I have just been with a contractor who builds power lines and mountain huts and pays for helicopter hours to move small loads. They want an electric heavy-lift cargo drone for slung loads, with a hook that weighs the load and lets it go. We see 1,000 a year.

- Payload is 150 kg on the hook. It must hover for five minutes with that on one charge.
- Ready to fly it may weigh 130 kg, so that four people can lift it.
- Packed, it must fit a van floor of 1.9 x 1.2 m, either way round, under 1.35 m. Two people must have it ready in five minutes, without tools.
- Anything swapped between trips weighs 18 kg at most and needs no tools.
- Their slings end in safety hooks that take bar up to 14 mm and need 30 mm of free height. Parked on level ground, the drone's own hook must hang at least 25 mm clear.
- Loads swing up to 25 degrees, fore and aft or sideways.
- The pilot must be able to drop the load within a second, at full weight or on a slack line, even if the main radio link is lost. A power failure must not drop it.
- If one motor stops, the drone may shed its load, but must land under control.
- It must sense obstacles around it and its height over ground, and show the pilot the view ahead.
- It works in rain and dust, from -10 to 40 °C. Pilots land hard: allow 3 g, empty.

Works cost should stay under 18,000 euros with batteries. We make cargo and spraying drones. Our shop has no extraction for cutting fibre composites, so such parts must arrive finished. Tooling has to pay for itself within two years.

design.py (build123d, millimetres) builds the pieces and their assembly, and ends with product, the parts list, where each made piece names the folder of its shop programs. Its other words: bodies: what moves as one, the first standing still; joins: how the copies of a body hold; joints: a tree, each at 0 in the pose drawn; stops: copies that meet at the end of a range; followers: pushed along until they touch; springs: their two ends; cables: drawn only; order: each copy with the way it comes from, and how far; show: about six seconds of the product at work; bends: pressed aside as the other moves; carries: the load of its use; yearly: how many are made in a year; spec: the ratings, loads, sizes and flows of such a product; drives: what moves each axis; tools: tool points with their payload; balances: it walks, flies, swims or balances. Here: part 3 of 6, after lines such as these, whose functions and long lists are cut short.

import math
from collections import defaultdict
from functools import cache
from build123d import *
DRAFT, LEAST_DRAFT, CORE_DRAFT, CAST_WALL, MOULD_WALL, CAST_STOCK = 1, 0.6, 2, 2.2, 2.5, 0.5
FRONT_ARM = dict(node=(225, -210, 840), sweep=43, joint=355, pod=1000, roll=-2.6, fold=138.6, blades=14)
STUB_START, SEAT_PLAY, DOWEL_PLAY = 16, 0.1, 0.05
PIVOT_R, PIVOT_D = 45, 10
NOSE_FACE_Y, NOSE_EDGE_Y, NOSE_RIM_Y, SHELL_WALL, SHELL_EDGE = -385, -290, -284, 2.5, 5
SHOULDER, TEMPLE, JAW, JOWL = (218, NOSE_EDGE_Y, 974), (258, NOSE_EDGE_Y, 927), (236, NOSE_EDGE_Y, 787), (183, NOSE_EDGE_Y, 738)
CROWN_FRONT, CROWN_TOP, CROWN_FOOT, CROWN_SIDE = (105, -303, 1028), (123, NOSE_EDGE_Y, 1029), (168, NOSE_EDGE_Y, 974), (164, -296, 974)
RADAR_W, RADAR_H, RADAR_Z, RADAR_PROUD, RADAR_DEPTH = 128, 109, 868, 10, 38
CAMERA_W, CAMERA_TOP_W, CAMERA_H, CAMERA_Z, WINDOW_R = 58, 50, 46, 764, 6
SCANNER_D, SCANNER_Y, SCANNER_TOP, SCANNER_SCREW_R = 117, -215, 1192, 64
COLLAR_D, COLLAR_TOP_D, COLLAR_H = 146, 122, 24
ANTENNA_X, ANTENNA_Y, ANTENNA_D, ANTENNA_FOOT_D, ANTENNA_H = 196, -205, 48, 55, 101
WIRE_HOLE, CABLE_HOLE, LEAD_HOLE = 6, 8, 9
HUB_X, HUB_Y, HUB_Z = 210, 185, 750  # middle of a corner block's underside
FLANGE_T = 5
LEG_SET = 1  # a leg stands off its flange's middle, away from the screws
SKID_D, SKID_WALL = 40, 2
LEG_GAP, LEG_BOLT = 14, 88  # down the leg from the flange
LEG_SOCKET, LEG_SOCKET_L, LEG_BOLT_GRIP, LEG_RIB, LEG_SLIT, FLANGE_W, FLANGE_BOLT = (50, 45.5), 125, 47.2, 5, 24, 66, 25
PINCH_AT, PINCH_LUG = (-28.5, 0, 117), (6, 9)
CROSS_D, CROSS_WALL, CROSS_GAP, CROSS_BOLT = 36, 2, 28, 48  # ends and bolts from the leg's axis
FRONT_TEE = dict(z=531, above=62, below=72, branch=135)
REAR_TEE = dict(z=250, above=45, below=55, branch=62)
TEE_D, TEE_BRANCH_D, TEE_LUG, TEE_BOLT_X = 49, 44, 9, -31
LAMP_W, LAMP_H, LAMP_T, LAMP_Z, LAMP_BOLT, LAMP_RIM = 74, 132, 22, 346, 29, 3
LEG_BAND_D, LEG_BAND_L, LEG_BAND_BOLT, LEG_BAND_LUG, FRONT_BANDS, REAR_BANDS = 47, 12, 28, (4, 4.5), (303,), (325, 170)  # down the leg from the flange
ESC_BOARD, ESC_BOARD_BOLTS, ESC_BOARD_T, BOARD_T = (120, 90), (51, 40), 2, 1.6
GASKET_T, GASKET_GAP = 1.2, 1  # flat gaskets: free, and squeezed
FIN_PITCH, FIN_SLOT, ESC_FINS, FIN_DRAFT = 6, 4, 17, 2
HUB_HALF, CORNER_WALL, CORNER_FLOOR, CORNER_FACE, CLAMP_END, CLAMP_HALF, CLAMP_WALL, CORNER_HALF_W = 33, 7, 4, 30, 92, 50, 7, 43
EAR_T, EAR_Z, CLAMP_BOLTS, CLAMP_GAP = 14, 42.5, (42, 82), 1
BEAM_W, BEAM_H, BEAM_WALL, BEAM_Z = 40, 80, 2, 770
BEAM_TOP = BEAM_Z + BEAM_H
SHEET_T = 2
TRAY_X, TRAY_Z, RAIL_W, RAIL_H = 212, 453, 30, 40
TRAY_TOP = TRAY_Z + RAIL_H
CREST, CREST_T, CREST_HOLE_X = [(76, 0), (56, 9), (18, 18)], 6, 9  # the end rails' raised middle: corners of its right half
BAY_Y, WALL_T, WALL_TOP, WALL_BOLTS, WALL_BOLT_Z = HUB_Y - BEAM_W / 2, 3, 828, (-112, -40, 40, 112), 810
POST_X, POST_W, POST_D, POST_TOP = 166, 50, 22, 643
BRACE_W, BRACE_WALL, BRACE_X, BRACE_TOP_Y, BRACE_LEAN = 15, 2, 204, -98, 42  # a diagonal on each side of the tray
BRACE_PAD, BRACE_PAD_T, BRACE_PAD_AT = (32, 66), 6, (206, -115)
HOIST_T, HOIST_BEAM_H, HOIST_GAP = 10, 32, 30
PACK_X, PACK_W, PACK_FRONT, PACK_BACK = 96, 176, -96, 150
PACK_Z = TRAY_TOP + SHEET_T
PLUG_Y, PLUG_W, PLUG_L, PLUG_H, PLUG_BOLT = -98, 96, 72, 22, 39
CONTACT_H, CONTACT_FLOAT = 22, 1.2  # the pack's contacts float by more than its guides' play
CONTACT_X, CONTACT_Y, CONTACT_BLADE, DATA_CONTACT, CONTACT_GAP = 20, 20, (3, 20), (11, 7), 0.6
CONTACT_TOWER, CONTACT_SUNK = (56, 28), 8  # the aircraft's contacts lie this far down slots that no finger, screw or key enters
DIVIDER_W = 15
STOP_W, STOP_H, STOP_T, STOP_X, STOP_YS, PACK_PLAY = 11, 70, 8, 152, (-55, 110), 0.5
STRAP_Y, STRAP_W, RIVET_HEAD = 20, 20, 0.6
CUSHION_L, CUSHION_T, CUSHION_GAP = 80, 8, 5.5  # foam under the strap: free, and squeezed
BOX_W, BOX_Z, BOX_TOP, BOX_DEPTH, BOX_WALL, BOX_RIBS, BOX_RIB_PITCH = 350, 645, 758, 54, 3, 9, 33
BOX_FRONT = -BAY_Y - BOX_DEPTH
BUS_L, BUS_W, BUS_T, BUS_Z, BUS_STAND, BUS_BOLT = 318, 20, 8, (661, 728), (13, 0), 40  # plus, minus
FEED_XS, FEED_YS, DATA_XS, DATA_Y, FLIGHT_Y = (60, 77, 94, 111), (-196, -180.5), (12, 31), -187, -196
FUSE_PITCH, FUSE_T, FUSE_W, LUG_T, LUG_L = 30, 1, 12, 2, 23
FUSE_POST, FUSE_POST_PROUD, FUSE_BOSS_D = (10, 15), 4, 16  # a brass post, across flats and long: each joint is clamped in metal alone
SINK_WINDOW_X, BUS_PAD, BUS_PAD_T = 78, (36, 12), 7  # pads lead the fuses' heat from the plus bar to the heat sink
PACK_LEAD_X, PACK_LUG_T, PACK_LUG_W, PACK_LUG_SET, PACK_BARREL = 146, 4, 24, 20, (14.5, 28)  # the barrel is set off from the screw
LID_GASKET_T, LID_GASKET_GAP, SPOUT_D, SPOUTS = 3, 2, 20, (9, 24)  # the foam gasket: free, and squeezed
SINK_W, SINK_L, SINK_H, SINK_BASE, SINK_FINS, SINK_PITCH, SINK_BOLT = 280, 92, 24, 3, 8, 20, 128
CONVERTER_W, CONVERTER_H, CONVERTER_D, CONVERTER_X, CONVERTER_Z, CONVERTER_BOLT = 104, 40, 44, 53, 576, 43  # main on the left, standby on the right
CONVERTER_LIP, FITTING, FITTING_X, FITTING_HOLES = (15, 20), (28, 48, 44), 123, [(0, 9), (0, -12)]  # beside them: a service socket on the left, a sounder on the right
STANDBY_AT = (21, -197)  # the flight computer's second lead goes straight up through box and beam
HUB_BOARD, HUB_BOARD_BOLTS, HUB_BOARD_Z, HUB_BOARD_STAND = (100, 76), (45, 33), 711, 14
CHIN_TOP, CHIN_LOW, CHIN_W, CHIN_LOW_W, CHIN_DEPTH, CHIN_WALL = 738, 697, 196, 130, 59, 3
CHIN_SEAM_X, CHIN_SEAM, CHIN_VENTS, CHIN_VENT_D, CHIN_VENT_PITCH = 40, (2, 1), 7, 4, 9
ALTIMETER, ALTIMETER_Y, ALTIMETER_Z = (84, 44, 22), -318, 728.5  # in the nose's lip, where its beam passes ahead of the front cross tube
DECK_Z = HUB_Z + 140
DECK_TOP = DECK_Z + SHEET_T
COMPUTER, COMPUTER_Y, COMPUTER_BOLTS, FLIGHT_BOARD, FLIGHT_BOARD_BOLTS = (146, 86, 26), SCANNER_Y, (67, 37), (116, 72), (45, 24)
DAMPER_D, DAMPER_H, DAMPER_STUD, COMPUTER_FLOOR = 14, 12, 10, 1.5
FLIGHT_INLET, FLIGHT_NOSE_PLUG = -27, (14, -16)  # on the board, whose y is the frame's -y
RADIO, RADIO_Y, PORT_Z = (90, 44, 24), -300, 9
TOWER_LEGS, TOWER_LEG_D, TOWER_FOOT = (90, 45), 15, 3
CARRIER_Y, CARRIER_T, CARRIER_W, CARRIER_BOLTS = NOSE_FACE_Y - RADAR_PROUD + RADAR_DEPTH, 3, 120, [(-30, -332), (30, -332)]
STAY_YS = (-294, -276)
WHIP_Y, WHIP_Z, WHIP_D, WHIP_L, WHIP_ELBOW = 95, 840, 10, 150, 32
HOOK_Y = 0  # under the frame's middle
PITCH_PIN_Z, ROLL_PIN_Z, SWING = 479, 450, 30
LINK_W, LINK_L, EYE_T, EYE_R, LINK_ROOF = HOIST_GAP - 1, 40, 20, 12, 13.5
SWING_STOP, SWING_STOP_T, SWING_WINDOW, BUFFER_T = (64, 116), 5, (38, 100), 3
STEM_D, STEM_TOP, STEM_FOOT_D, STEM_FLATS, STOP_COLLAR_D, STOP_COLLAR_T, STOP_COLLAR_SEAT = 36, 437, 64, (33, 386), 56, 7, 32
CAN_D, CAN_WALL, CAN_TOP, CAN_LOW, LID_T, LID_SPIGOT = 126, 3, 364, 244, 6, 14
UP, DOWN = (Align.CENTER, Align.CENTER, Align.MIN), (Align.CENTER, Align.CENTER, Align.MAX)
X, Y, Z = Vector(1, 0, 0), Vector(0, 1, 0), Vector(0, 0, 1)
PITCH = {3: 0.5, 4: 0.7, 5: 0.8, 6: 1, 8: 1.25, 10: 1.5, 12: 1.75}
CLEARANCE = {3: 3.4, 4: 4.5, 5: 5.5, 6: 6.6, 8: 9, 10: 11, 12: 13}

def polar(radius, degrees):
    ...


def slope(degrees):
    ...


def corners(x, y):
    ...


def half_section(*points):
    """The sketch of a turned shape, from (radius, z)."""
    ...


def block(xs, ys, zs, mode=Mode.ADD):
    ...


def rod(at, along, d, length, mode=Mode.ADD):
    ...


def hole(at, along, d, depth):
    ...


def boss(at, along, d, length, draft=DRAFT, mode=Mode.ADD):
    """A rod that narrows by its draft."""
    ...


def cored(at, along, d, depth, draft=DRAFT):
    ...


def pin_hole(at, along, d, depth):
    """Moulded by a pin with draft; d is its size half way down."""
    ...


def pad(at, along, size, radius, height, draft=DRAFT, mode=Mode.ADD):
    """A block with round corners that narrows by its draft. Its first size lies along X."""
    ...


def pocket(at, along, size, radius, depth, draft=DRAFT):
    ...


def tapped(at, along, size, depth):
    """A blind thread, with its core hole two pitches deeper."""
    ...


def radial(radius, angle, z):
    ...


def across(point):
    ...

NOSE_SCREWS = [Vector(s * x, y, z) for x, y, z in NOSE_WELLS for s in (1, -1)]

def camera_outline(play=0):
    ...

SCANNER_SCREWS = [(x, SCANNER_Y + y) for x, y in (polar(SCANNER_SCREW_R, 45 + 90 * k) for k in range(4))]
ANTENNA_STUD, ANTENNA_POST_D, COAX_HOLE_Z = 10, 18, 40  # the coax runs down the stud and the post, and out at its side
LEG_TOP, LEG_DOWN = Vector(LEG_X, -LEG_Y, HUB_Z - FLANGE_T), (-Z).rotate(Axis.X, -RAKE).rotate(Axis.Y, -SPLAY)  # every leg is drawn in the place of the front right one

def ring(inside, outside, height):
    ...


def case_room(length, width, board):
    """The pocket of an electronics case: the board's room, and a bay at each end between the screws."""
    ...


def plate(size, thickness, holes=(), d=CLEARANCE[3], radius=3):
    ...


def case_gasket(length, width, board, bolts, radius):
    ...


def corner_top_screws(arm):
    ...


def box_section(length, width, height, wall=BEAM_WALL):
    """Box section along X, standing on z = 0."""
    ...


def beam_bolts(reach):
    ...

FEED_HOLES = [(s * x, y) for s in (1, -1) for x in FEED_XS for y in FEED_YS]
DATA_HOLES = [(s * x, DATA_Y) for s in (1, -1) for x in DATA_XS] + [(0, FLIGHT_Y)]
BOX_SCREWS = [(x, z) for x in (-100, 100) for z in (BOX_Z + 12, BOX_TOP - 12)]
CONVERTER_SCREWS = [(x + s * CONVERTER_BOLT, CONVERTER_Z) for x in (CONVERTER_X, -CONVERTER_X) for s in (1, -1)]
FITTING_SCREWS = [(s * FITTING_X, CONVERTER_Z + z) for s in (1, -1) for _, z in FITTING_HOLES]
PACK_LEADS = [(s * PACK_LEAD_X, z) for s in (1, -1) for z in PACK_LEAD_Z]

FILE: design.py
def bay_wall(front):
    """Hangs the tray from a crossbeam. Drawn flat: Y is the height."""
    side, neck = POST_X + POST_W / 2, HUB_X - HUB_HALF - 2
    with BuildPart() as wall:
        with BuildSketch():
            Polygon((-side, TRAY_TOP), (side, TRAY_TOP), (side, POST_TOP), (neck, POST_TOP + 40), (neck, WALL_TOP),
                    (-neck, WALL_TOP), (-neck, POST_TOP + 40), (-side, POST_TOP), align=None)
            with Locations([(x, WALL_BOLT_Z) for x in WALL_BOLTS]):
                Circle(CLEARANCE[6] / 2, mode=Mode.SUBTRACT)
            with Locations((0, TRAY_TOP + 33)):
                RectangleRounded(260, 50, 12, mode=Mode.SUBTRACT)
            with Locations([(x, WALL_BOLT_Z - 34) for x in (-100, 0, 100)]):
                SlotOverall(84, 30, mode=Mode.SUBTRACT)
            with Locations((0, 618)):
                RectangleRounded(250, 40, 12, mode=Mode.SUBTRACT)
            if front:
                with Locations(BOX_SCREWS + CONVERTER_SCREWS + FITTING_SCREWS):
                    Circle(CLEARANCE[5] / 2, mode=Mode.SUBTRACT)
                with Locations(PACK_LEADS):
                    Circle(SPOUT_D / 2 + 1, mode=Mode.SUBTRACT)
                with Locations((0, 705)):
                    RectangleRounded(170, 90, 12, mode=Mode.SUBTRACT)
            else:
                with Locations((-74, 700), (74, 700)):
                    RectangleRounded(130, 96, 12, mode=Mode.SUBTRACT)
        extrude(amount=WALL_T)
    return wall.part


def make_front_wall():
    return bay_wall(True)


def make_rear_wall():
    return bay_wall(False)


def comb(width, base, height, fins, fin):
    """A finned section: its back lies on y = 0."""
    with BuildSketch() as section:
        Rectangle(width, base, align=(Align.CENTER, Align.MIN))
        with Locations([(k * (width - fin) / (fins - 1) - (width - fin) / 2, 0) for k in range(fins)]):
            Rectangle(fin, height, align=(Align.CENTER, Align.MIN))
    return section.sketch


def make_wall_post():
    with BuildPart() as post:
        extrude(comb(POST_W, 2, POST_D, 4, 2), POST_TOP - TRAY_TOP)
    return post.part


INSIDE_Y = BAY_Y - WALL_T
HOIST_BEAM_Z = TRAY_TOP - HOIST_BEAM_H


def make_end_rail():
    with BuildPart() as rail:
        box_section(2 * TRAY_X, RAIL_W, RAIL_H)
    return rail.part


def make_rail_crest():
    """Stiffens an end rail where the hoist beams meet it. Drawn flat: Y is the height."""
    with BuildPart() as crest:
        with BuildSketch():
            Polygon(*CREST, *map(across, reversed(CREST)), align=None)
            with Locations((CREST_HOLE_X, 10), (-CREST_HOLE_X, 10)):
                Circle(3.5, mode=Mode.SUBTRACT)
        extrude(amount=CREST_T)
    return crest.part


def make_side_rail():
    with BuildPart() as rail:
        box_section(2 * INSIDE_Y, RAIL_W, RAIL_H)
        hole((HOOK_Y, -RAIL_W / 2, PITCH_PIN_Z - TRAY_Z), Y, 18, RAIL_W)  # for the pitch pin and its key
    return rail.part


BRACE_TOP = BEAM_Z - BRACE_PAD_T
BRACE_L = (BRACE_TOP - PACK_Z) / math.cos(math.radians(BRACE_LEAN))
BRACE_BOLT_YS = [y for y in beam_bolts(HUB_Y) if y < 0]


def make_tray_brace():
    """Takes the swinging load's pull fore and aft from the tray to a front corner, so that the walls carry only in their own plane. Z runs up it."""
    level_cut = Z.rotate(Axis.Y, BRACE_LEAN)
    with BuildPart() as brace:
        with BuildSketch(Plane.XY.offset(-BRACE_W)):
            Rectangle(BRACE_W, BRACE_W)
            Rectangle(BRACE_W - 2 * BRACE_WALL, BRACE_W - 2 * BRACE_WALL, mode=Mode.SUBTRACT)
        extrude(amount=BRACE_L + 2 * BRACE_W)
        split(bisect_by=Plane((0, 0, 0), z_dir=level_cut))
        split(bisect_by=Plane((0, 0, BRACE_L), z_dir=-level_cut))
    return brace.part


def make_brace_pad():
    """Shares the two screws under a front corner's tongue. It is turned over for the left side."""
    x, y = BRACE_PAD_AT
    with BuildPart() as pad:
        add(plate(BRACE_PAD, BRACE_PAD_T, [(HUB_X - x, at - y) for at in BRACE_BOLT_YS], CLEARANCE[6]))
        hole((BRACE_X - x, BRACE_TOP_Y - y, 0), Z, CLEARANCE[6], BRACE_PAD_T)  # vents the tube while it is welded
    return pad.part


def make_hoist_beam():
    with BuildPart() as beam:
        block((-INSIDE_Y, INSIDE_Y), (-HOIST_T / 2, HOIST_T / 2), (0, HOIST_BEAM_H))
        for x in (-130, -100, -70, 70, 100, 130):
            hole((x, -HOIST_T / 2, HOIST_BEAM_H / 2), Y, 20, HOIST_T)
        hole((HOOK_Y, -HOIST_T / 2, PITCH_PIN_Z - HOIST_BEAM_Z), Y, PIVOT_D + 0.05, HOIST_T)
    return beam.part


def swing_stop(thickness):
    """About the hook's axis. The link swings in its window; the stem's collar meets its rim."""
    with BuildPart() as rim:
        with BuildSketch():
            RectangleRounded(*SWING_STOP, 3)
            RectangleRounded(*SWING_WINDOW, 3, mode=Mode.SUBTRACT)
        extrude(amount=thickness)
    return rim.part


def make_swing_stop():
    return swing_stop(SWING_STOP_T)


def make_swing_buffer():
    return swing_stop(BUFFER_T)


PLUG_SCREWS = [(x + s * PLUG_BOLT, PLUG_Y - 22) for x in (PACK_X, -PACK_X) for s in (1, -1)]
FLOOR_LEAD = (156, -146)


def make_tray_floor():
    with BuildPart() as floor:
        with BuildSketch():
            RectangleRounded(2 * TRAY_X, 2 * INSIDE_Y, 3)
            with Locations([(x, y) for x in (PACK_X + 4, -PACK_X - 4) for y in (-8, 94)]):
                RectangleRounded(116, 86, 14, mode=Mode.SUBTRACT)
            with Locations(PLUG_SCREWS):
                Circle(CLEARANCE[5] / 2, mode=Mode.SUBTRACT)
            with Locations(FLOOR_LEAD, across(FLOOR_LEAD)):
                Circle(6, mode=Mode.SUBTRACT)
        extrude(amount=SHEET_T)
    return floor.part


def make_pack_divider():
    """Welded on the tray's floor between the packs. Drawn flat: Y is the height."""
    half = DIVIDER_W / 2
    with BuildPart() as divider:
        with BuildSketch():
            Polygon((-half, 0), (half, 0), (half, STOP_H - 18), (2, STOP_H), (-2, STOP_H), (-half, STOP_H - 18), align=None)
        extrude(amount=STOP_T)
    return divider.part


def make_pack_stop():
    """Welded on the tray's floor round the packs. It guides a pack before that meets its socket, and keeps its weight off the blades. Drawn flat: Y is the height."""
    with BuildPart() as post:
        with BuildSketch():
            Polygon((0, 0), (STOP_W, 0), (STOP_W, STOP_H), (STOP_W / 2, STOP_H), (0, STOP_H - 18), align=None)
        extrude(amount=STOP_T)
    return post.part


PILOT = 3.3  # for 4.2 thread-forming screws


def make_pack_socket():
    """On the tray's floor. Its contacts are shrouded, since the other pack makes them live; the leads leave upward in front of the pack."""
    mouth, (thick, wide) = PLUG_H + CONTACT_H, CONTACT_BLADE
    with BuildPart() as socket:
        block((-PLUG_W / 2, PLUG_W / 2), (-PLUG_L / 2, PLUG_L / 2), (0, PLUG_H))
        with Locations((0, CONTACT_Y, PLUG_H)):
            Box(*CONTACT_TOWER, CONTACT_H, align=UP)
        with BuildSketch(Plane.XY.offset(mouth)):
            with Locations((CONTACT_X, CONTACT_Y), (-CONTACT_X, CONTACT_Y)):
                Rectangle(thick + 2 * CONTACT_GAP, wide + 2 * CONTACT_GAP)
            with Locations((0, CONTACT_Y)):
                Rectangle(*(size + 2 * CONTACT_GAP for size in DATA_CONTACT))
        extrude(amount=-CONTACT_H, mode=Mode.SUBTRACT)
        chamfer(socket.edges().group_by(Axis.Z)[-1], CONTACT_FLOAT)
        for x in (CONTACT_X, -CONTACT_X):  # spring fingers on both sides of each blade
            for s in (1, -1):
                block((x + s * thick / 2, x + s * (thick / 2 + CONTACT_GAP)), (CONTACT_Y - 7, CONTACT_Y + 7), (PLUG_H, mouth - CONTACT_SUNK))
        for s in (1, -1):
            hole((s * PLUG_BOLT, -22, 0), Z, 5, 12)
    return socket.part


STRAP_Z = BEAM_TOP + RIVET_HEAD


def make_battery_pack():
    """Placed like its socket. Its blades are dead until its data contacts find the interlock loop through both sockets."""
    half, front, back, top = PACK_W / 2, PACK_FRONT - PLUG_Y, PACK_BACK - PLUG_Y, STRAP_Z - CUSHION_GAP - PACK_Z
    with BuildPart() as pack:
        with BuildSketch():
            with Locations((0, (front + back) / 2)):
                RectangleRounded(PACK_W, back - front, 14)
        extrude(amount=top)
        for k in range(-4, 5):
            for y in (front, back):
                block((k * 16 - 4, k * 16 + 4), (y - 4, y + 4), (50, top - 50), Mode.SUBTRACT)
        block((-PLUG_W / 2 - 2, PLUG_W / 2 + 2), (front, PLUG_L / 2 + 2), (0, PLUG_H + 0.5), Mode.SUBTRACT)
        with Locations((0, CONTACT_Y, PLUG_H)):
            Box(*(size + 2 * CONTACT_FLOAT for size in CONTACT_TOWER), CONTACT_H + 1, align=UP, mode=Mode.SUBTRACT)
        for x, size, length in ((-CONTACT_X, CONTACT_BLADE, CONTACT_H - 1), (0, DATA_CONTACT, CONTACT_H / 2), (CONTACT_X, CONTACT_BLADE, CONTACT_H - 1)):
            with Locations((x, CONTACT_Y, PLUG_H + CONTACT_H + 1)):
                Box(*size, length, align=DOWN)
        with BuildSketch(Plane.XZ.offset(-back + 70)):
            with Locations((0, top)):
                RectangleRounded(half * 1.6, 90, 18)
                RectangleRounded(half * 1.6 - 28, 62, 8, mode=Mode.SUBTRACT)
        extrude(amount=11, both=True)
    return pack.part


def make_pack_strap():
    with BuildPart() as strap:
        box_section(2 * HUB_X + BEAM_W, STRAP_W, STRAP_W)
        for s in (1, -1):
            hole((s * HUB_X, 0, 0), Z, CLEARANCE[6], STRAP_W)
    return strap.part


def make_pack_cushion():
    return plate((CUSHION_L, STRAP_W), CUSHION_T)


# ---------------------------------------------------------------- power box
BOX_H, BOX_MIDDLE = BOX_TOP - BOX_Z, (BOX_Z + BOX_TOP) / 2
LID_SCREWS = [(x, BOX_MIDDLE + z) for x, z in corners(BOX_W / 2 - 6, 38)]
LID_Y, LID_PLAY, BOSS_D = BOX_FRONT - LID_GASKET_GAP, 1, 9
BOX_BACK = -BAY_Y - BOX_WALL
OUTLET_XS, OUTLET_Y = (108, 88), -208
SINK_Y, SINK_SCREWS = -BAY_Y - BOX_DEPTH / 2, [(s * SINK_BOLT, OUTLET_Y + 2) for s in (1, -1)]
BUS_FACES = [BOX_BACK - stand - BUS_T for stand in BUS_STAND]
FEED_TAPS = [s * x for s in (1, -1) for x in FEED_XS]
FUSE_POSTS = [(x, BUS_Z[0] + FUSE_PITCH) for x in FEED_TAPS]
CHIN_SCREWS, CHIN_LEAD_Z = [(s * 49.5, CHIN_TOP - 12) for s in (1, -1)], CHIN_TOP - 8


def box_opening():
    """Inside the box's rim and its screws' bosses: Y is the height."""
    with BuildSketch() as opening:
        with Locations((0, BOX_MIDDLE)):
            RectangleRounded(BOX_W - 2 * MOULD_WALL, BOX_H - 2 * MOULD_WALL, 3.5)
        with Locations([(x + math.copysign(5, x), z) for x, z in LID_SCREWS]):
            SlotCenterToCenter(10, BOSS_D - 1, mode=Mode.SUBTRACT)
    return opening.sketch


@cache
def power_box_room():
    with BuildPart() as room:
        extrude(box_opening(), BOX_DEPTH - BOX_WALL, taper=LEAST_DRAFT)
    return Plane((0, BOX_FRONT, 0), x_dir=-X, z_dir=Y) * room.part


def make_power_box():
    """Every lead comes in through a grommet of its own; spouts keep the packs' terminals off the front wall."""
    with BuildPart() as box:
        with BuildSketch(Plane.XY.offset(BOX_Z)):
            with Locations((0, BOX_FRONT)):
                Trapezoid(BOX_W, BOX_DEPTH, 90 - LEAST_DRAFT, align=(Align.CENTER, Align.MIN))
        extrude(amount=BOX_H)
        fillet([edge for edge in box.edges() if abs(edge.tangent_at().Y) > 0.9], 6)
        add(power_box_room(), mode=Mode.SUBTRACT)
        for x, z in LID_SCREWS:
            hole((x, BOX_FRONT, z), Y, PILOT, 13)
            cored((x, -BAY_Y, z), -Y, 5.4, BOX_DEPTH - 15, LEAST_DRAFT)
        for z, stand in zip(BUS_Z, BUS_STAND):
            for s in (1, -1):
                boss((s * BUS_BOLT, BOX_BACK, z), -Y if stand else Y, BOSS_D, 13)
                hole((s * BUS_BOLT, BOX_BACK - stand, z), Y, PILOT, 11)
        for s in (1, -1):
            at = (s * (FEED_XS[-1] + PACK_LEAD_X) / 2, BOX_BACK - BUS_STAND[0], BUS_Z[0])
            boss(at, Y, BOSS_D, BUS_STAND[0], -DRAFT)
            cored(at, Y, 5, BUS_STAND[0])
        for x, z in FUSE_POSTS:
            boss((x, BOX_BACK, z), -Y, FUSE_BOSS_D, BOX_BACK - BUS_FACES[0] - FUSE_POST_PROUD, LEAST_DRAFT)
            cored((x, BUS_FACES[0], z), Y, 8.5, BOX_BACK - BUS_FACES[0])
        with BuildSketch(Plane.XZ.offset(-BUS_FACES[0])):  # hexagon pockets keep the posts from turning
            with Locations(FUSE_POSTS):
                RegularPolygon(FUSE_POST[0] / 2 + 0.2, 6, major_radius=False)
        extrude(amount=-FUSE_POST[1], taper=LEAST_DRAFT, mode=Mode.SUBTRACT)
        for x, z in corners(*HUB_BOARD_BOLTS):
            z += HUB_BOARD_Z
            boss((x, BOX_BACK, z), -Y, 6.5, HUB_BOARD_STAND)
            hole((x, BOX_BACK - HUB_BOARD_STAND, z), Y, 2.3, HUB_BOARD_STAND - 1)
        for x, z in BOX_SCREWS:
            hole((x, -BAY_Y, z), -Y, CLEARANCE[5], BOX_WALL)
        for (x, z), length in zip(PACK_LEADS, SPOUTS * 2):
            boss((x, length - BAY_Y, z), -Y, SPOUT_D, length, -LEAST_DRAFT)
            cored((x, length - BAY_Y, z), -Y, 16, BOX_WALL + length, -LEAST_DRAFT)
        for holes, d in ((FEED_HOLES, 13), (DATA_HOLES, LEAD_HOLE), ([STANDBY_AT], CABLE_HOLE)):
            for x, y in holes:
                hole((x, y, BOX_TOP), -Z, d, BOX_WALL + 0.1)
        for s in (1, -1):
            pocket((s * SINK_WINDOW_X, SINK_Y - 4, BOX_Z), Z, (40, 38), 4, BOX_WALL + 0.1)  # the heat sink closes these
            hole((s * OUTLET_XS[0], OUTLET_Y, BOX_Z), Z, 13, BOX_WALL)
        for x, y in SINK_SCREWS:
            hole((x, y, BOX_Z), Z, CLEARANCE[5], BOX_WALL)
    return box.part


def make_power_box_gasket():
    with BuildPart() as gasket:
        add(plate((BOX_W, BOX_H), LID_GASKET_T, [(x, z - BOX_MIDDLE) for x, z in LID_SCREWS], CLEARANCE[4], 6))
        extrude(Pos(0, -BOX_MIDDLE) * box_opening(), LID_GASKET_T, mode=Mode.SUBTRACT)
    return gasket.part


def make_power_box_lid():
    """Hollow ribs and a lip at top and bottom stiffen it."""
    face = LID_Y - BOX_WALL
    with BuildPart() as lid:
        pad((0, LID_Y, BOX_MIDDLE), -Y, (BOX_W, BOX_H - LID_PLAY), 6, BOX_WALL)
        for z in (BOX_Z + 2.5, BOX_TOP - 2.5):
            pad((0, face, z), -Y, (BOX_W - 12, 3), 0.6, 8, CORE_DRAFT)
        for k in range(BOX_RIBS):
            x = (k - BOX_RIBS // 2) * BOX_RIB_PITCH
            low, high = BOX_Z + 5, BOX_TOP - 5 if abs(x) > CHIN_W / 2 + 6 else CHIN_LOW - 1
            pad((x, face, (low + high) / 2), -Y, (12, high - low), 3, 7, 10)
            pocket((x, LID_Y, (low + high) / 2), -Y, (7.5, high - low - 5), 2, 7.5, 10)
        for holes, d in ((LID_SCREWS, CLEARANCE[4]), (CHIN_SCREWS, CLEARANCE[5]), ([(0, CHIN_LEAD_Z)], CABLE_HOLE)):
            for x, z in holes:
                hole((x, LID_Y, z), -Y, d, BOX_WALL)
    return lid.part


def make_busbar():
    with BuildPart() as bar:
        Box(BUS_L, BUS_W, BUS_T, align=UP)
        for xs, d in (((BUS_BOLT, -BUS_BOLT), CLEARANCE[4]), (FEED_TAPS, 6), ((PACK_LEAD_X, -PACK_LEAD_X), 8)):
            with Locations([(x, 0) for x in xs]):
                Hole(d / 2)
    return bar.part


def make_fuse():
    """From one screw to the other along Y."""
    with BuildPart() as fuse:
        with BuildSketch():
            with Locations((0, FUSE_PITCH / 2)):
                RectangleRounded(FUSE_W, FUSE_PITCH + FUSE_W, 2)
            with Locations((0, 0), (0, FUSE_PITCH)):
                Circle(CLEARANCE[6] / 2, mode=Mode.SUBTRACT)
        extrude(amount=FUSE_T)
        block((-FUSE_W / 2, FUSE_W / 2), (BUS_W / 2 + 0.5, FUSE_PITCH - 7.5), (-3, FUSE_T + 4))
    return fuse.part


def make_fuse_post():
    flats, length = FUSE_POST
    with BuildPart() as post:
        Cylinder(0.59 * flats, length, align=UP)
        chamfer(post.edges().filter_by(GeomType.CIRCLE), 0.08 * flats)
        with BuildSketch():
            RegularPolygon(flats / 2, 6, major_radius=False, rotation=30)
        extrude(amount=length, mode=Mode.INTERSECT)
        hole((0, 0, 0), Z, 6, length)
    return post.part


def make_busbar_pad():
    return plate(BUS_PAD, BUS_PAD_T)


def make_cable_lug():
    with BuildPart() as lug:
        with BuildSketch():
            with Locations((0, 4)):
                SlotCenterToCenter(8, 14, rotation=90)
            Circle(CLEARANCE[6] / 2, mode=Mode.SUBTRACT)
        extrude(amount=LUG_T)
        rod((0, LUG_L, 5), -Y, 10, 10)
        block((-4, 4), (9, 14), (0, 5))
    return lug.part


def make_pack_lug():
    """Its palm lies on the bar; its barrel runs back past the bar's edge."""
    d, length = PACK_BARREL
    with BuildPart() as lug:
        with BuildSketch():
            Circle(PACK_LUG_W / 2)
            with Locations((0, PACK_LUG_SET / 2)):
                Rectangle(d + 2, PACK_LUG_SET)
            with Locations((0, PACK_LUG_SET)):
                Circle(d / 2 + 1)
            Circle(8.4 / 2, mode=Mode.SUBTRACT)
        extrude(amount=PACK_LUG_T)
        rod((0, PACK_LUG_SET, 0), -Z, d, length)
    return lug.part


def make_heat_sink():
    """A ledge under the power box. Its channels are open below and behind."""
    fins = [(k - (SINK_FINS - 1) / 2) * SINK_PITCH for k in range(SINK_FINS)]
    walls = [2 - SINK_W / 2, *fins, SINK_W / 2 - 2]
    with BuildPart() as sink:
        pad((0, -BAY_Y - SINK_L / 2, BOX_Z), -Z, (SINK_W, SINK_L), 5, SINK_H)
        for left, right in zip(walls, walls[1:]):
            pocket(((left + right) / 2, -BAY_Y, BOX_Z - SINK_H), Z, (right - left - 1.6, 2 * SINK_L - 5), 3, SINK_H - SINK_BASE)
        for holes, d in ((SINK_SCREWS, CLEARANCE[5]), ([(s * x, OUTLET_Y) for s in (1, -1) for x in OUTLET_XS], 12)):
            for x, y in holes:
                hole((x, y, BOX_Z), -Z, d, SINK_BASE)
    return sink.part


def make_converter():
    """Z points away from the wall. A lattice of ribs cools it; the lip below holds its terminals."""
    high, out = CONVERTER_LIP
    with BuildPart() as unit:
        Box(CONVERTER_W, CONVERTER_H, CONVERTER_D, align=UP)
        with BuildSketch(Plane.XY.offset(CONVERTER_D)):
            with Locations((0, high / 2)):
                Rectangle(CONVERTER_W - 4, CONVERTER_H - high - 4)
                with GridLocations(25, 1, 4, 1):
                    for angle in (40, -40):
                        Rectangle(40, 2, rotation=angle, mode=Mode.SUBTRACT)
        extrude(amount=-8, mode=Mode.SUBTRACT)
        with BuildSketch(Plane.YZ):
            low = -CONVERTER_H / 2
            Polygon((low, CONVERTER_D), (low + high, CONVERTER_D), (low + high - 2, CONVERTER_D + out), (low, CONVERTER_D + out), align=None)
        extrude(amount=CONVERTER_W / 2, both=True)
        for s in (1, -1):
            hole((s * CONVERTER_BOLT, 0, 0), Z, 5, 12)
    return unit.part


def make_service_socket():
    with BuildPart() as socket:
        add(module(FITTING, FITTING_HOLES, thread=5))
        rod((0, 12, FITTING[2]), Z, 21, 7)
        hole((0, 12, FITTING[2] + 7), -Z, 15, 6)
        rod((0, 12, FITTING[2]), Z, 8, 5)
    return socket.part


def make_sounder():
    width, height, depth = FITTING
    with BuildPart() as sounder:
        add(module((width, height, depth - 8), FITTING_HOLES, thread=5))
        rod((0, height / 2, depth), -Y, width - 6, height - 8)
        rod((0, 8 - height / 2, depth), -Y, width - 12, 8)
    return sounder.part


def make_hub_board():
    return plate(HUB_BOARD, BOARD_T, corners(*HUB_BOARD_BOLTS), 3.2)


CHIN_BACK = LID_Y - BOX_WALL
CHIN_Y, CHIN_FRONT = CHIN_BACK - CHIN_DEPTH / 2, CHIN_BACK - CHIN_DEPTH


def chin_room():
    with BuildPart() as room:
        pad((0, CHIN_Y, CHIN_TOP), -Z, (CHIN_W, CHIN_DEPTH - 2 * CHIN_WALL + 0.4), 2, CHIN_TOP - CHIN_LOW, LEAST_DRAFT)
        add(chin_body(CHIN_WALL), mode=Mode.INTERSECT)
    return room.part


def chin_body(inset):
    flank = math.atan2(CHIN_TOP - CHIN_LOW, (CHIN_W - CHIN_LOW_W) / 2)
    low, top = CHIN_LOW_W / 2 - inset * math.tan(flank / 2), CHIN_W / 2 - inset / math.sin(flank)
    with BuildPart() as body:
        with BuildSketch() as front:
            Polygon((-low, CHIN_LOW + inset), (low, CHIN_LOW + inset), (top, CHIN_TOP), (top, CHIN_TOP + 5), (-top, CHIN_TOP + 5), (-top, CHIN_TOP), align=None)
            fillet(front.vertices().group_by(Axis.Y)[0], 6 - inset)
        extrude(amount=CHIN_DEPTH, taper=LEAST_DRAFT)
        split(bisect_by=Plane.XZ.offset(-CHIN_TOP))
    return Plane.XZ.offset(-CHIN_BACK) * body.part


def make_chin():
    """Closes the gap between nose and power box, and guards the height radar's lead. Its vents drain it."""
    with BuildPart() as chin:
        add(chin_body(0))
        add(chin_room(), mode=Mode.SUBTRACT)
        with Locations([(s * CHIN_SEAM_X, CHIN_FRONT, CHIN_LOW) for s in (1, -1)]):
            Box(CHIN_SEAM[0], 2 * CHIN_SEAM[1], CHIN_TOP - CHIN_LOW, align=UP, mode=Mode.SUBTRACT)
        for k in range(CHIN_VENTS):
            hole(((k - CHIN_VENTS // 2) * CHIN_VENT_PITCH, CHIN_FRONT, CHIN_LOW + CHIN_WALL + CHIN_VENT_D / 2 + 1), Y, CHIN_VENT_D, CHIN_WALL + 0.5)
        for holes, d in ((CHIN_SCREWS, CLEARANCE[5]), ([(0, CHIN_LEAD_Z)], CABLE_HOLE)):
            for x, z in holes:
                hole((x, CHIN_BACK, z), -Y, d, CHIN_WALL + 0.5)
    return chin.part


def module(size, holes, radius=4, thread=4):
    """A bought unit that stands on z = 0, with tapped holes in that face."""
    with BuildPart() as unit:
        with BuildSketch():
            RectangleRounded(*size[:2], radius)
        extrude(amount=size[2])
        chamfer(unit.edges().group_by(Axis.Z)[-1], 1.5)
        for x, y in holes:
            hole((x, y, 0), Z, thread, MODULE_THREAD)
    return unit.part


# ---------------------------------------------------------------- avionics
MODULE_THREAD, INSERT_D, INSERT_L = 10, 5, 8
ALTIMETER_HOLES, RADAR_HOLES, CAMERA_HOLES, RADIO_HOLES = [(28, 0), (-28, 0)], corners(48, 40), [(18, 0), (-18, 0)], [(36, 0), (-36, 0)]
LAMP_HOLES = [(LAMP_BOLT, 0), (-LAMP_BOLT, 0)]
CAMERA_DEPTH = RADAR_DEPTH - RADAR_PROUD - 4
STAY_SCREWS = [(at.X, y) for at in NOSE_SCREWS[2:4] for y in STAY_YS]


def corner_to_frame(point, side):
    return side * (HUB_X + point[0]), point[1] - HUB_Y


DECK_SCREWS = [corner_to_frame(p, side) for side in (1, -1) for p in corner_top_screws(FRONT_ARM)]
TOWER_SCREWS = [(x, SCANNER_Y + y) for x, y in corners(*TOWER_LEGS)]
COMPUTER_SCREWS = [(x, COMPUTER_Y + y) for x, y in corners(*COMPUTER_BOLTS)]
RADIO_SCREWS = [(x, RADIO_Y + y) for x, y in RADIO_HOLES]


def make_deck():
    half = [(104, -345), (208, -304), (224, -268), (273, -194), (245, -150)]
    with BuildPart() as deck:
        with BuildSketch() as plan:
            Polygon(*half, *[(-x, y) for x, y in reversed(half)], align=None)
            fillet(plan.vertices(), 5)
            with Locations(DECK_SCREWS + COMPUTER_SCREWS + RADIO_SCREWS + STAY_SCREWS):
                Circle(CLEARANCE[4] / 2, mode=Mode.SUBTRACT)
            with Locations(TOWER_SCREWS + CARRIER_BOLTS):
                Circle(CLEARANCE[5] / 2, mode=Mode.SUBTRACT)
            with Locations((ANTENNA_X, ANTENNA_Y), (-ANTENNA_X, ANTENNA_Y)):
                Circle(CLEARANCE[6] / 2, mode=Mode.SUBTRACT)
            with Locations((135, -228), (-135, -228)):
                RectangleRounded(54, 110, 12, mode=Mode.SUBTRACT)
            with Locations((0, COMPUTER_Y + 18)):
                RectangleRounded(60, 36, 8, mode=Mode.SUBTRACT)
        extrude(amount=SHEET_T)
    return deck.part


def make_computer_case():
    length, width, height = COMPUTER
    with BuildPart() as case:
        with BuildSketch():
            RectangleRounded(length, width, 6)
        extrude(amount=height)
        with BuildSketch(Plane.XY.offset(height)):
            with GridLocations(FIN_PITCH + 2, 1, 16, 1):
                Rectangle(FIN_PITCH - FIN_SLOT, width)
        extrude(amount=8)
        extrude(case_room(length, width, FLIGHT_BOARD), height - 3, mode=Mode.SUBTRACT)
        for x, y in corners(*FLIGHT_BOARD_BOLTS):
            rod((x, y, height - 3), -Z, 8, 7)
            tapped((x, y, height - 10), Z, 3, 7)
        for x, y in corners(*COMPUTER_BOLTS):
            tapped((x, y, 0), Z, 4, 10)
        for s in (1, -1):
            hole((s * length / 2, 0, PORT_Z), -s * X, 12, 4)
    return case.part


FLIGHT_BOARD_SCREWS = corners(*FLIGHT_BOARD_BOLTS)
FLOOR_HOLES = {(0, -FLIGHT_INLET): LEAD_HOLE, (STANDBY_AT[0], -FLIGHT_INLET): CABLE_HOLE,
               **{(s * FLIGHT_NOSE_PLUG[0], -FLIGHT_NOSE_PLUG[1]): CABLE_HOLE for s in (1, -1)}}


def make_computer_floor():
    with BuildPart() as floor:
        add(plate(COMPUTER[:2], COMPUTER_FLOOR, corners(*COMPUTER_BOLTS), CLEARANCE[4], 6))
        for at, d in FLOOR_HOLES.items():
            hole(at, Z, d, COMPUTER_FLOOR)
    return floor.part


def make_computer_gasket():
    return case_gasket(*COMPUTER[:2], FLIGHT_BOARD, COMPUTER_BOLTS, 6)


def make_damper():
    """Four of them hold the flight computer at 12 Hz, far under the rotors' 35 and 70."""
    r = DAMPER_D / 2
    with BuildPart() as damper:
        revolve(half_section((0, 0), (r, 0), (r, 1.5), (r - 2, DAMPER_H / 2), (r, DAMPER_H - 1.5), (r, DAMPER_H), (2, DAMPER_H), (2, DAMPER_H + DAMPER_STUD), (0, DAMPER_H + DAMPER_STUD)))
        hole((0, 0, 0), Z, 4, 4.5)
    return damper.part


def make_flight_board():
    return plate(FLIGHT_BOARD, BOARD_T, FLIGHT_BOARD_SCREWS, 3.2, 5)


def insert_lug(at, top, length):
    """Hangs from that height, behind one of the nose's screws."""
    pad((at.X, at.Y + length / 2, top), -Z, (INSERT_D + 5, length), 1, top - at.Z + INSERT_D, LEAST_DRAFT)


TOWER_TOP = CROWN_TOP[2] - SHELL_WALL

def make_scanner_tower():
    """Carries the scanning radar over the flight computer, and the top of the nose. Its legs are hollow, with a screw in each foot."""
    (half_x, half_y), lug = TOWER_LEGS, SCANNER_Y - TOWER_LEGS[1] - NOSE_SCREWS[0].Y
    with BuildPart() as tower:
        with BuildSketch(Plane.XY.offset(TOWER_TOP)):
            with Locations((0, SCANNER_Y)):
                RectangleRounded(2 * half_x + 24, 2 * half_y + 24, 12)
                Circle(30, mode=Mode.SUBTRACT)
        extrude(amount=-MOULD_WALL)
        for s in (1, -1):
            pad((0, SCANNER_Y + s * half_y, TOWER_TOP), -Z, (2 * half_x, MOULD_WALL), 0.5, 16)
            pad((s * half_x, SCANNER_Y, TOWER_TOP), -Z, (MOULD_WALL, 2 * half_y), 0.5, 16)
        for at in NOSE_SCREWS[:2]:
            insert_lug(at, TOWER_TOP, lug)
            hole(at, Y, INSERT_D, lug - 12)
            pocket((at.X, at.Y + lug / 2 - 3.5, TOWER_TOP), -Z, (INSERT_D + 0.6, lug - 11.5), 1, TOWER_TOP - at.Z - INSERT_D + 0.5)
        for x, y in TOWER_SCREWS:
            boss((x, y, DECK_TOP), Z, TOWER_LEG_D, TOWER_TOP - DECK_TOP, -DRAFT)
            cored((x, y, DECK_TOP + TOWER_FOOT), Z, TOWER_LEG_D - 4.4, TOWER_TOP - DECK_TOP, -DRAFT)
            hole((x, y, DECK_TOP), Z, CLEARANCE[5], TOWER_FOOT)
        for x, y in SCANNER_SCREWS:
            boss((x, y, TOWER_TOP), -Z, INSERT_D + 5, 16)
            hole((x, y, TOWER_TOP), -Z, INSERT_D, 14)
    return tower.part


CARRIER_LOW, CARRIER_BACK = ALTIMETER_Z + ALTIMETER[2], ALTIMETER_Y + 10


def carrier_room():
    with BuildPart() as room:
        pad((0, CARRIER_BACK, (CARRIER_LOW + DECK_Z) / 2), -Y, (CARRIER_W - 5.6, DECK_Z - CARRIER_LOW - 5.4), 2, CARRIER_BACK - CARRIER_Y - CARRIER_T, LEAST_DRAFT)
    return room.part


def make_sensor_carrier():
    """A tray that hangs from the deck: radar and camera on its face, the height radar under it, and a wing for each of the nose's lower screws."""
    half, wing_y = CARRIER_W / 2, NOSE_SCREWS[4].Y + INSERT_L
    with BuildPart() as carrier:
        with BuildSketch(Plane.XY.offset(CARRIER_LOW)):
            side = [(half - abs(y - wing_y) * slope(LEAST_DRAFT), y) for y in (CARRIER_Y, wing_y, CARRIER_BACK)]
            Polygon(*side, *map(across, reversed(side)), align=None)
        extrude(amount=DECK_Z - CARRIER_LOW)
        block((1 - half, half - 1), (CARRIER_Y, CARRIER_Y + CARRIER_T), (DECK_Z, RADAR_Z + 48))
        for at in NOSE_SCREWS[4:]:
            side = math.copysign(1, at.X)
            with BuildSketch(Plane.XZ.offset(-wing_y)):
                Polygon((side * (half - 2), at.Z - 6), (at.X, at.Z - 6), (at.X, at.Z + 6), (side * (half - 2), at.Z + 40), align=None)
                with Locations((at.X, at.Z)):
                    Circle(6)
            extrude(amount=CARRIER_T, dir=Y)
            boss(at, Y, INSERT_D + 5, INSERT_L, -DRAFT)
            hole(at, Y, INSERT_D, INSERT_L + CARRIER_T)
        add(carrier_room(), mode=Mode.SUBTRACT)
        for x, z in [(x, RADAR_Z + y) for x, y in RADAR_HOLES] + [(x, CAMERA_Z + y) for x, y in CAMERA_HOLES]:
            hole((x, CARRIER_Y, z), Y, CLEARANCE[4], CARRIER_T)
        for z, d in ((RADAR_Z - 20, 60), (CAMERA_Z + 4, 14)):
            hole((0, CARRIER_Y, z), Y, d, CARRIER_T)
        for x, y in ALTIMETER_HOLES:
            hole((x, ALTIMETER_Y + y, CARRIER_LOW), Z, CLEARANCE[4], 4)
        for x, y in CARRIER_BOLTS:
            hole((x, y, DECK_Z), -Z, CLEARANCE[5], 4)
    return carrier.part


def make_nose_stay():
    """Under the deck, behind a cheek's screw."""
    at = NOSE_SCREWS[2]
    with BuildPart() as stay:
        insert_lug(at, DECK_Z, STAY_YS[1] + 5 - at.Y)
        hole(at, Y, INSERT_D, INSERT_L + 4)
        for start, end in ((at.Y + INSERT_L + 6, STAY_YS[0] - 4), (STAY_YS[0] + 4, STAY_YS[1] - 4)):
            pocket((at.X, (start + end) / 2, DECK_Z), -Z, (INSERT_D, end - start), 1, 7.5)
        for y in STAY_YS:
            pin_hole((at.X, y, DECK_Z), -Z, PILOT, 2 * INSERT_D)
    return stay.part


def make_camera():
    with BuildPart() as camera:
        extrude(camera_outline(), CAMERA_DEPTH)
        chamfer(camera.edges().group_by(Axis.Z)[-1], 1.5)
        with Locations((0, -2, CAMERA_DEPTH)):
            Cone(13, 16, 4, align=DOWN, mode=Mode.SUBTRACT)
        rod((0, -2, CAMERA_DEPTH - 4), Z, 18, 2)
        for x, y in CAMERA_HOLES:
            hole((x, y, 0), Z, 4, MODULE_THREAD)
    return camera.part


def make_lamp():
    """Its lens lies inside a narrow rim."""
    with BuildPart() as lamp:
        add(module((LAMP_W, LAMP_H, LAMP_T), LAMP_HOLES, WINDOW_R))
        with BuildSketch(Plane.XY.offset(LAMP_T)):
            RectangleRounded(LAMP_W - 2 * LAMP_RIM, LAMP_H - 2 * LAMP_RIM, WINDOW_R - LAMP_RIM)
        extrude(amount=-0.5, mode=Mode.SUBTRACT)
    return lamp.part


SCANNER_FLANGE, SCANNER_FLANGE_D = 4, 137
SCANNER_Z = CROWN_TOP[2] + GASKET_GAP


def make_scanner():
    with BuildPart() as scanner:
        Cylinder(SCANNER_D / 2, SCANNER_TOP - SCANNER_Z, align=UP)
        fillet(scanner.edges().group_by(Axis.Z)[-1], 4)
        Cylinder(SCANNER_FLANGE_D / 2, SCANNER_FLANGE, align=UP)
        for x, y in SCANNER_SCREWS:
            hole((x, y - SCANNER_Y, 0), Z, CLEARANCE[4], SCANNER_FLANGE)
    return scanner.part


def make_scanner_gasket():
    with BuildPart() as gasket:
        add(ring(SCANNER_D - 20, SCANNER_FLANGE_D, GASKET_T))
        with PolarLocations(SCANNER_SCREW_R, 4, start_angle=45):
            Hole(CLEARANCE[4] / 2)
    return gasket.part


def collar_inside():
    r, wall = COLLAR_D / 2, 2.2
    with BuildPart() as inside:
        revolve(half_section((0, 0), (r - wall, 0), (r - wall - 0.2, 8), (COLLAR_TOP_D / 2 - 0.6, COLLAR_H - 3), (0, COLLAR_H - 3)))
        for x, y in SCANNER_SCREWS:
            cored((x, y - SCANNER_Y, SCANNER_FLANGE), Z, 11.6, COLLAR_H, -DRAFT)
        boss((0, 0, 0), Z, SCANNER_D + 1.2, COLLAR_H, LEAST_DRAFT)
    return inside.part


def make_scanner_collar():
    """Hollow, with a well for each of the scanner's screws."""
    with BuildPart() as collar:
        revolve(half_section((0, 0), (COLLAR_D / 2, 0), (COLLAR_D / 2 - 0.2, 9), (COLLAR_TOP_D / 2, COLLAR_H), (0, COLLAR_H)))
        add(collar_inside(), mode=Mode.SUBTRACT)
        for x, y in SCANNER_SCREWS:
            hole((x, y - SCANNER_Y, 0), Z, CLEARANCE[4], COLLAR_H)
            cored((x, y - SCANNER_Y, SCANNER_FLANGE + 4), Z, 7.4, COLLAR_H, -LEAST_DRAFT)
    return collar.part


def make_antenna_gasket():
    return ring(CLEARANCE[ANTENNA_STUD], ANTENNA_FOOT_D, GASKET_T)


def make_antenna():
    """The push-on coax plug in its stud lets it turn."""
    r, foot = ANTENNA_D / 2, ANTENNA_FOOT_D / 2
    with BuildPart() as antenna:
        revolve(half_section((0, -8), (2.5, -8), (2.5, -16), (ANTENNA_STUD / 2, -16), (ANTENNA_STUD / 2, 0), (foot, 0), (foot, 15), (r + 1, 18), (r - 1, ANTENNA_H - 2), (r - 3, ANTENNA_H), (0, ANTENNA_H)))
    return antenna.part


ANTENNA_POST_L = SHOULDER[2] - SHELL_WALL - DECK_TOP


def make_antenna_post():
    with BuildPart() as post:
        Cylinder(ANTENNA_POST_D / 2, ANTENNA_POST_L, align=UP)
        chamfer(post.edges().filter_by(GeomType.CIRCLE), 0.5)
        tapped((0, 0, 0), Z, 6, 14)
        hole((0, 0, ANTENNA_POST_L), -Z, ANTENNA_STUD, 16)
        hole((0, 0, ANTENNA_POST_L), -Z, ANTENNA_STUD - PITCH[ANTENNA_STUD], ANTENNA_POST_L - COAX_HOLE_Z + 6)
        hole((0, 0, COAX_HOLE_Z), -X, CABLE_HOLE, 10)
    return post.part


def whip(d, length):
    """A rubber aerial with an M6 stud."""
    with BuildPart() as aerial:
        Cylinder(d / 2, length, align=UP)
        fillet(aerial.edges().group_by(Axis.Z)[-1], d / 3)
        Cylinder(3, 14, align=DOWN)
    return aerial.part


def make_radio_aerial():
    """It swivels on its stud, which lies along Z, and hangs along X."""
    with BuildPart() as aerial:
        add(whip(WHIP_D + 3, WHIP_ELBOW + 7))
        add(Plane((0, 0, WHIP_ELBOW), z_dir=X) * split(whip(WHIP_D, WHIP_L), Plane.XY, mode=Mode.PRIVATE))
    return aerial.part


# ---------------------------------------------------------------- landing frame
LEG_LEAN = LEG_DOWN.get_angle(-Z)
FLANGE_PLANE = Plane(Rot(0, -LEG_LEAN, 0) * Pos(-LEG_SET * math.sqrt(2), 0, 0) * Rot(0, 0, 45))  # its underside, seen from the leg


def on_leg(z):
    return LEG_TOP + LEG_DOWN * ((z - LEG_TOP.Z) / LEG_DOWN.Z)


def socket_casting(stock=0.4):
    """Z runs down the leg, and X the way it leans. stock: in the bore."""
    near, far = PINCH_LUG
    with BuildPart() as socket:
        with Locations((0, 0, -LEG_GAP)):
            Cone(LEG_SOCKET[0] / 2, LEG_SOCKET[1] / 2, LEG_SOCKET_L + LEG_GAP, align=UP)
        with BuildSketch(Plane.XZ) as rib:
            Polygon((0, 0), (35, 0), (33, 48), (LEG_SOCKET[1] / 2, LEG_BOLT), (0, LEG_BOLT), align=None)
            fillet(rib.vertices().sort_by_distance((33, 48))[0], 40)
        extrude(amount=LEG_RIB / 2, both=True)
        split(bisect_by=FLANGE_PLANE)
        with BuildSketch(FLANGE_PLANE):
            RectangleRounded(FLANGE_W, FLANGE_W, 8)
        extrude(amount=-FLANGE_T)
        rod((0, -LEG_BOLT_GRIP / 2, LEG_BOLT), Y, 13, LEG_BOLT_GRIP)
        with BuildSketch(Plane.XZ.offset(far)):
            with Locations((PINCH_AT[0] / 2, PINCH_AT[2])):
                SlotCenterToCenter(-PINCH_AT[0], 12)
        extrude(amount=-near - far)
        rod((0, 0, LEG_SOCKET_L), -Z, LEG_SOCKET[1] + 2.5, 4)
        hole((0, 0, LEG_GAP), Z, SKID_D + SEAT_PLAY - 2 * stock, LEG_SOCKET_L)
        hole((0, 0, -LEG_GAP - FLANGE_T), Z, SKID_D - 2 * SKID_WALL, LEG_SOCKET_L)
        block((-SKID_D, 0), (-CLAMP_GAP, CLAMP_GAP), (LEG_SOCKET_L - LEG_SLIT, LEG_SOCKET_L), Mode.SUBTRACT)
    return socket.part


def make_leg_socket():
    """The leg stands on a ledge in it; a screw through both keeps it in, and another draws the slit mouth shut."""
    with BuildPart() as socket:
        add(socket_casting(0))
        for x, y in corners(FLANGE_BOLT, FLANGE_BOLT)[:3]:
            hole(FLANGE_PLANE.from_local_coords((x, y)), -FLANGE_PLANE.z_dir, CLEARANCE[8], FLANGE_T)
        hole((0, -SKID_D, LEG_BOLT), Y, CLEARANCE[6], 2 * SKID_D)
        for along, d in ((Y, CLEARANCE[5]), (-Y, 5)):
            hole(PINCH_AT, along, d, PINCH_LUG[1])
    return socket.part


def make_leg_band():
    """A slit band with a lug on +X, which a screw draws shut."""
    near, far = LEG_BAND_LUG
    with BuildPart() as band:
        with BuildSketch():
            Circle(LEG_BAND_D / 2)
            with Locations((0, -far - CLAMP_GAP)):
                RectangleRounded(LEG_BAND_BOLT + 5, near + far + 2 * CLAMP_GAP, 1, align=Align.MIN)
            Circle(SKID_D / 2, mode=Mode.SUBTRACT)
            Rectangle(LEG_BAND_D, 2 * CLAMP_GAP, align=(Align.MIN, Align.CENTER), mode=Mode.SUBTRACT)
        extrude(amount=LEG_BAND_L / 2, taper=LEAST_DRAFT)
        mirror(about=Plane.XY)
        for along, d in ((Y, CLEARANCE[4]), (-Y, PILOT)):
            hole((LEG_BAND_BOLT, 0, 0), along, d, LEG_BAND_D)
    return band.part


TEE_BRANCH = Z.rotate(Axis.Y, math.degrees(math.acos(LEG_DOWN.X)))


def tee_centre(tee):
    return on_leg(tee["z"])


def tee_bolts(tee):
    return (tee["above"] - 10, 10 - tee["below"])


def tee_half(tee):
    """One of two shells, which three screws draw onto leg and cross tube. Z runs up the leg; the branch lies in XZ."""
    branch, above, below = TEE_BRANCH, tee["above"], tee["below"]
    reach = branch * (CROSS_BOLT + 10)
    with BuildPart() as half:
        rod((0, 0, -below), Z, TEE_D, above + below)
        rod((0, 0, 0), branch, TEE_BRANCH_D, tee["branch"])
        for end, outward in ((Z * above, Z), (Z * -below, -Z), (branch * tee["branch"], branch)):
            split(bisect_by=Plane(end, z_dir=outward + Y * math.tan(math.radians(DRAFT))), keep=Keep.BOTTOM)
        with BuildSketch(Plane.XZ):  # gussets
            Polygon((0, 8 - below), (TEE_D / 2 - 1, 8 - below), (reach.X + 4, reach.Z - 19), (reach.X - 4, reach.Z + 19), (TEE_D / 2 - 1, above - 8), (0, above - 8), align=None)
        extrude(amount=-TEE_LUG / 2, taper=DRAFT)
        with BuildSketch(Plane.XZ):  # ears
            with Locations([(TEE_BOLT_X / 2, z) for z in tee_bolts(tee)]):
                RectangleRounded(13 - TEE_BOLT_X, 13, 4.5)
        extrude(amount=-TEE_LUG / 2, taper=DRAFT)
        split(bisect_by=Plane.XZ.offset(-CLAMP_GAP / 2), keep=Keep.BOTTOM)
        hole((0, 0, -below), Z, SKID_D, above + below)
        hole((0, 0, 0), branch, CROSS_D + 0.4, tee["branch"])
        for at in [(TEE_BOLT_X, 0, z) for z in tee_bolts(tee)] + [branch * CROSS_BOLT]:
            hole(at, Y, CLEARANCE[5], TEE_D)
    return half.part


def make_front_tee_a():
    return tee_half(FRONT_TEE)


def make_front_tee_b():
    return mirror(make_front_tee_a(), Plane.XZ)


def make_rear_tee_a():
    return tee_half(REAR_TEE)


def make_rear_tee_b():
    return mirror(make_rear_tee_a(), Plane.XZ)


def tee_place(tee):
    """On the front right leg."""
    return Plane(tee_centre(tee), x_dir=LEG_DOWN * LEG_DOWN.X - X, z_dir=-LEG_DOWN)


def cross_tube(tee):
    half, across = tee_centre(tee).X, tee_place(tee).y_dir
    with BuildPart() as tube:
        rod((CROSS_GAP - half, 0, 0), X, CROSS_D, 2 * (half - CROSS_GAP))
        hole((-half, 0, 0), X, CROSS_D - 2 * CROSS_WALL, 2 * half)
        for s in (1, -1):
            hole(X * (s * (half - CROSS_BOLT)) - across * CROSS_D, across, CLEARANCE[5], 2 * CROSS_D)
    return tube.part


def make_front_cross_tube():
    return cross_tube(FRONT_TEE)


def make_rear_cross_tube():
    return cross_tube(REAR_TEE)


LAMP_EAR, LAMP_SADDLE_L, LAMP_SADDLE_T = 5, 44, 3.5


def make_lamp_saddle():
    """Placed like its lamp, whose back the leg touches."""
    r = SKID_D / 2
    with BuildPart() as saddle:
        with BuildSketch(Plane.XZ):
            Rectangle(2 * LAMP_W, LAMP_EAR, align=(Align.CENTER, Align.MAX))
            for half, mode in ((r + LAMP_SADDLE_T, Mode.ADD), (r, Mode.SUBTRACT)):
                with Locations((0, -r)):
                    Circle(half, mode=mode)
                Polygon((-half, -r), (half, -r), (half + r * slope(DRAFT), 0), (-half - r * slope(DRAFT), 0), align=None, mode=mode)
        extrude(amount=LAMP_SADDLE_L / 2, both=True)
        pad((0, 0, -CLAMP_GAP), -Z, (2 * LAMP_BOLT + 12, LAMP_SADDLE_L), 5, 3 * r, mode=Mode.INTERSECT)
        for x, y in LAMP_HOLES:
            hole((x, y, 0), -Z, CLEARANCE[4], LAMP_EAR)
    return saddle.part


# ---------------------------------------------------------------- hook
def make_hook_link():
    """About the pitch pin; the roll pin crosses it lower down."""
    drop = PITCH_PIN_Z - ROLL_PIN_Z
    with BuildPart() as link:
        with BuildSketch(Plane.YZ):
            shoulder = polar(EYE_R, 30)
            Polygon((LINK_L / 2, -2 * drop), (LINK_L / 2, -EYE_R), shoulder, across(shoulder), (-LINK_L / 2, -EYE_R), (-LINK_L / 2, -2 * drop), align=None)
            Circle(EYE_R)
        extrude(amount=LINK_W / 2, both=True)
        with BuildSketch(Plane.XZ):
            Polygon((EYE_R, -drop), (LINK_W / 2, LINK_ROOF - drop), (LINK_W / 2, drop), (-LINK_W / 2, drop), (-LINK_W / 2, LINK_ROOF - drop), (-EYE_R, -drop), align=None)
            with Locations((0, -drop)):
                Circle(EYE_R)
        extrude(amount=LINK_L, both=True, mode=Mode.INTERSECT)
        block((-LINK_W, LINK_W), (-EYE_T / 2 - 0.1, EYE_T / 2 + 0.1), (LINK_ROOF - drop, -2 * drop), Mode.SUBTRACT)
        hole((-LINK_W, 0, 0), X, PIVOT_D + 0.05, 2 * LINK_W)
        hole((0, -LINK_L, -drop), Y, PIVOT_D + 0.05, 2 * LINK_L)
    return link.part


CELL_TOP = CAN_TOP - LID_T
STUD, STUD_L = 12, 16


def make_hook_stem():
    tip, seat = CELL_TOP - STUD_L, STOP_COLLAR_SEAT / 2 + 0.025
    with BuildPart() as stem:
        revolve(half_section((0, tip), (STUD / 2 - 1.2, tip), (STUD / 2, tip + 1.2), (STUD / 2, CAN_TOP - 4), (4.7, CAN_TOP - 4),
                             (4.7, CAN_TOP), (STEM_FOOT_D / 2, CAN_TOP), (STEM_FOOT_D / 2, CAN_TOP + 3),
                             (STEM_D / 2, CAN_TOP + 20), (STEM_D / 2, STEM_TOP - STOP_COLLAR_T),
                             (seat, STEM_TOP - STOP_COLLAR_T), (seat, STEM_TOP - 0.5), (seat - 0.5, STEM_TOP), (0, STEM_TOP)))
        with BuildSketch(Plane.XZ):
            with Locations((0, ROLL_PIN_Z)):
                Circle(EYE_R - 0.5)
                Rectangle(2 * EYE_R - 1, ROLL_PIN_Z - STEM_TOP, align=(Align.CENTER, Align.MAX))
                Circle(PIVOT_D / 2 + 0.025, mode=Mode.SUBTRACT)
        extrude(amount=EYE_T / 2, both=True)
        for s in (1, -1):
            block((-STEM_D, STEM_D), (s * STEM_FLATS[0] / 2, s * STEM_D), (STEM_FLATS[1], STEM_TOP), Mode.SUBTRACT)
    return stem.part


def make_stop_collar():
    """Meets the buffer at the end of the swing, whichever way that goes."""
    with BuildPart() as collar:
        Cylinder(STOP_COLLAR_D / 2, STOP_COLLAR_T, align=UP)
        chamfer(collar.edges().filter_by(GeomType.CIRCLE), 0.5)
        Hole(STOP_COLLAR_SEAT / 2)
    return collar.part


CAN_ANGLES, CUP_ANGLES = (-130, -40, 50, 140), (-15, 75, 165, 255)
CAN_FLANGE, CAN_SCREW, CAN_SEAT_D = 2, 9, 121.5
CAN_LEADS = [(180, 343), (-105, 305)]  # bearing, height


def make_hook_can():
    with BuildPart() as can:
        rod((0, 0, CAN_LOW + CAN_FLANGE), Z, CAN_D, CAN_TOP - CAN_LOW - 2 * CAN_FLANGE)
        hole((0, 0, CAN_LOW), Z, CAN_D - 2 * CAN_WALL, CAN_TOP)
        for z, inward in ((CAN_LOW, Z), (CAN_TOP, -Z)):
            hole((0, 0, z), inward, CAN_SEAT_D, LID_SPIGOT + 0.5)
        for seat in [radial(CAN_D / 2, a, z) for a in CAN_ANGLES for z in (CAN_TOP - CAN_SCREW, CAN_LOW + CAN_SCREW)]:
            hole(seat.origin, -seat.z_dir, CLEARANCE[4], 2 * CAN_WALL)
        for seat in [radial(CAN_D / 2, *lead) for lead in CAN_LEADS]:
            hole(seat.origin, -seat.z_dir, LEAD_HOLE, 2 * CAN_WALL)
    return can.part


TILT_SENSOR, TILT_HOLES, TILT_X = (20, 40, 22), [(0, 14), (0, -14)], -38
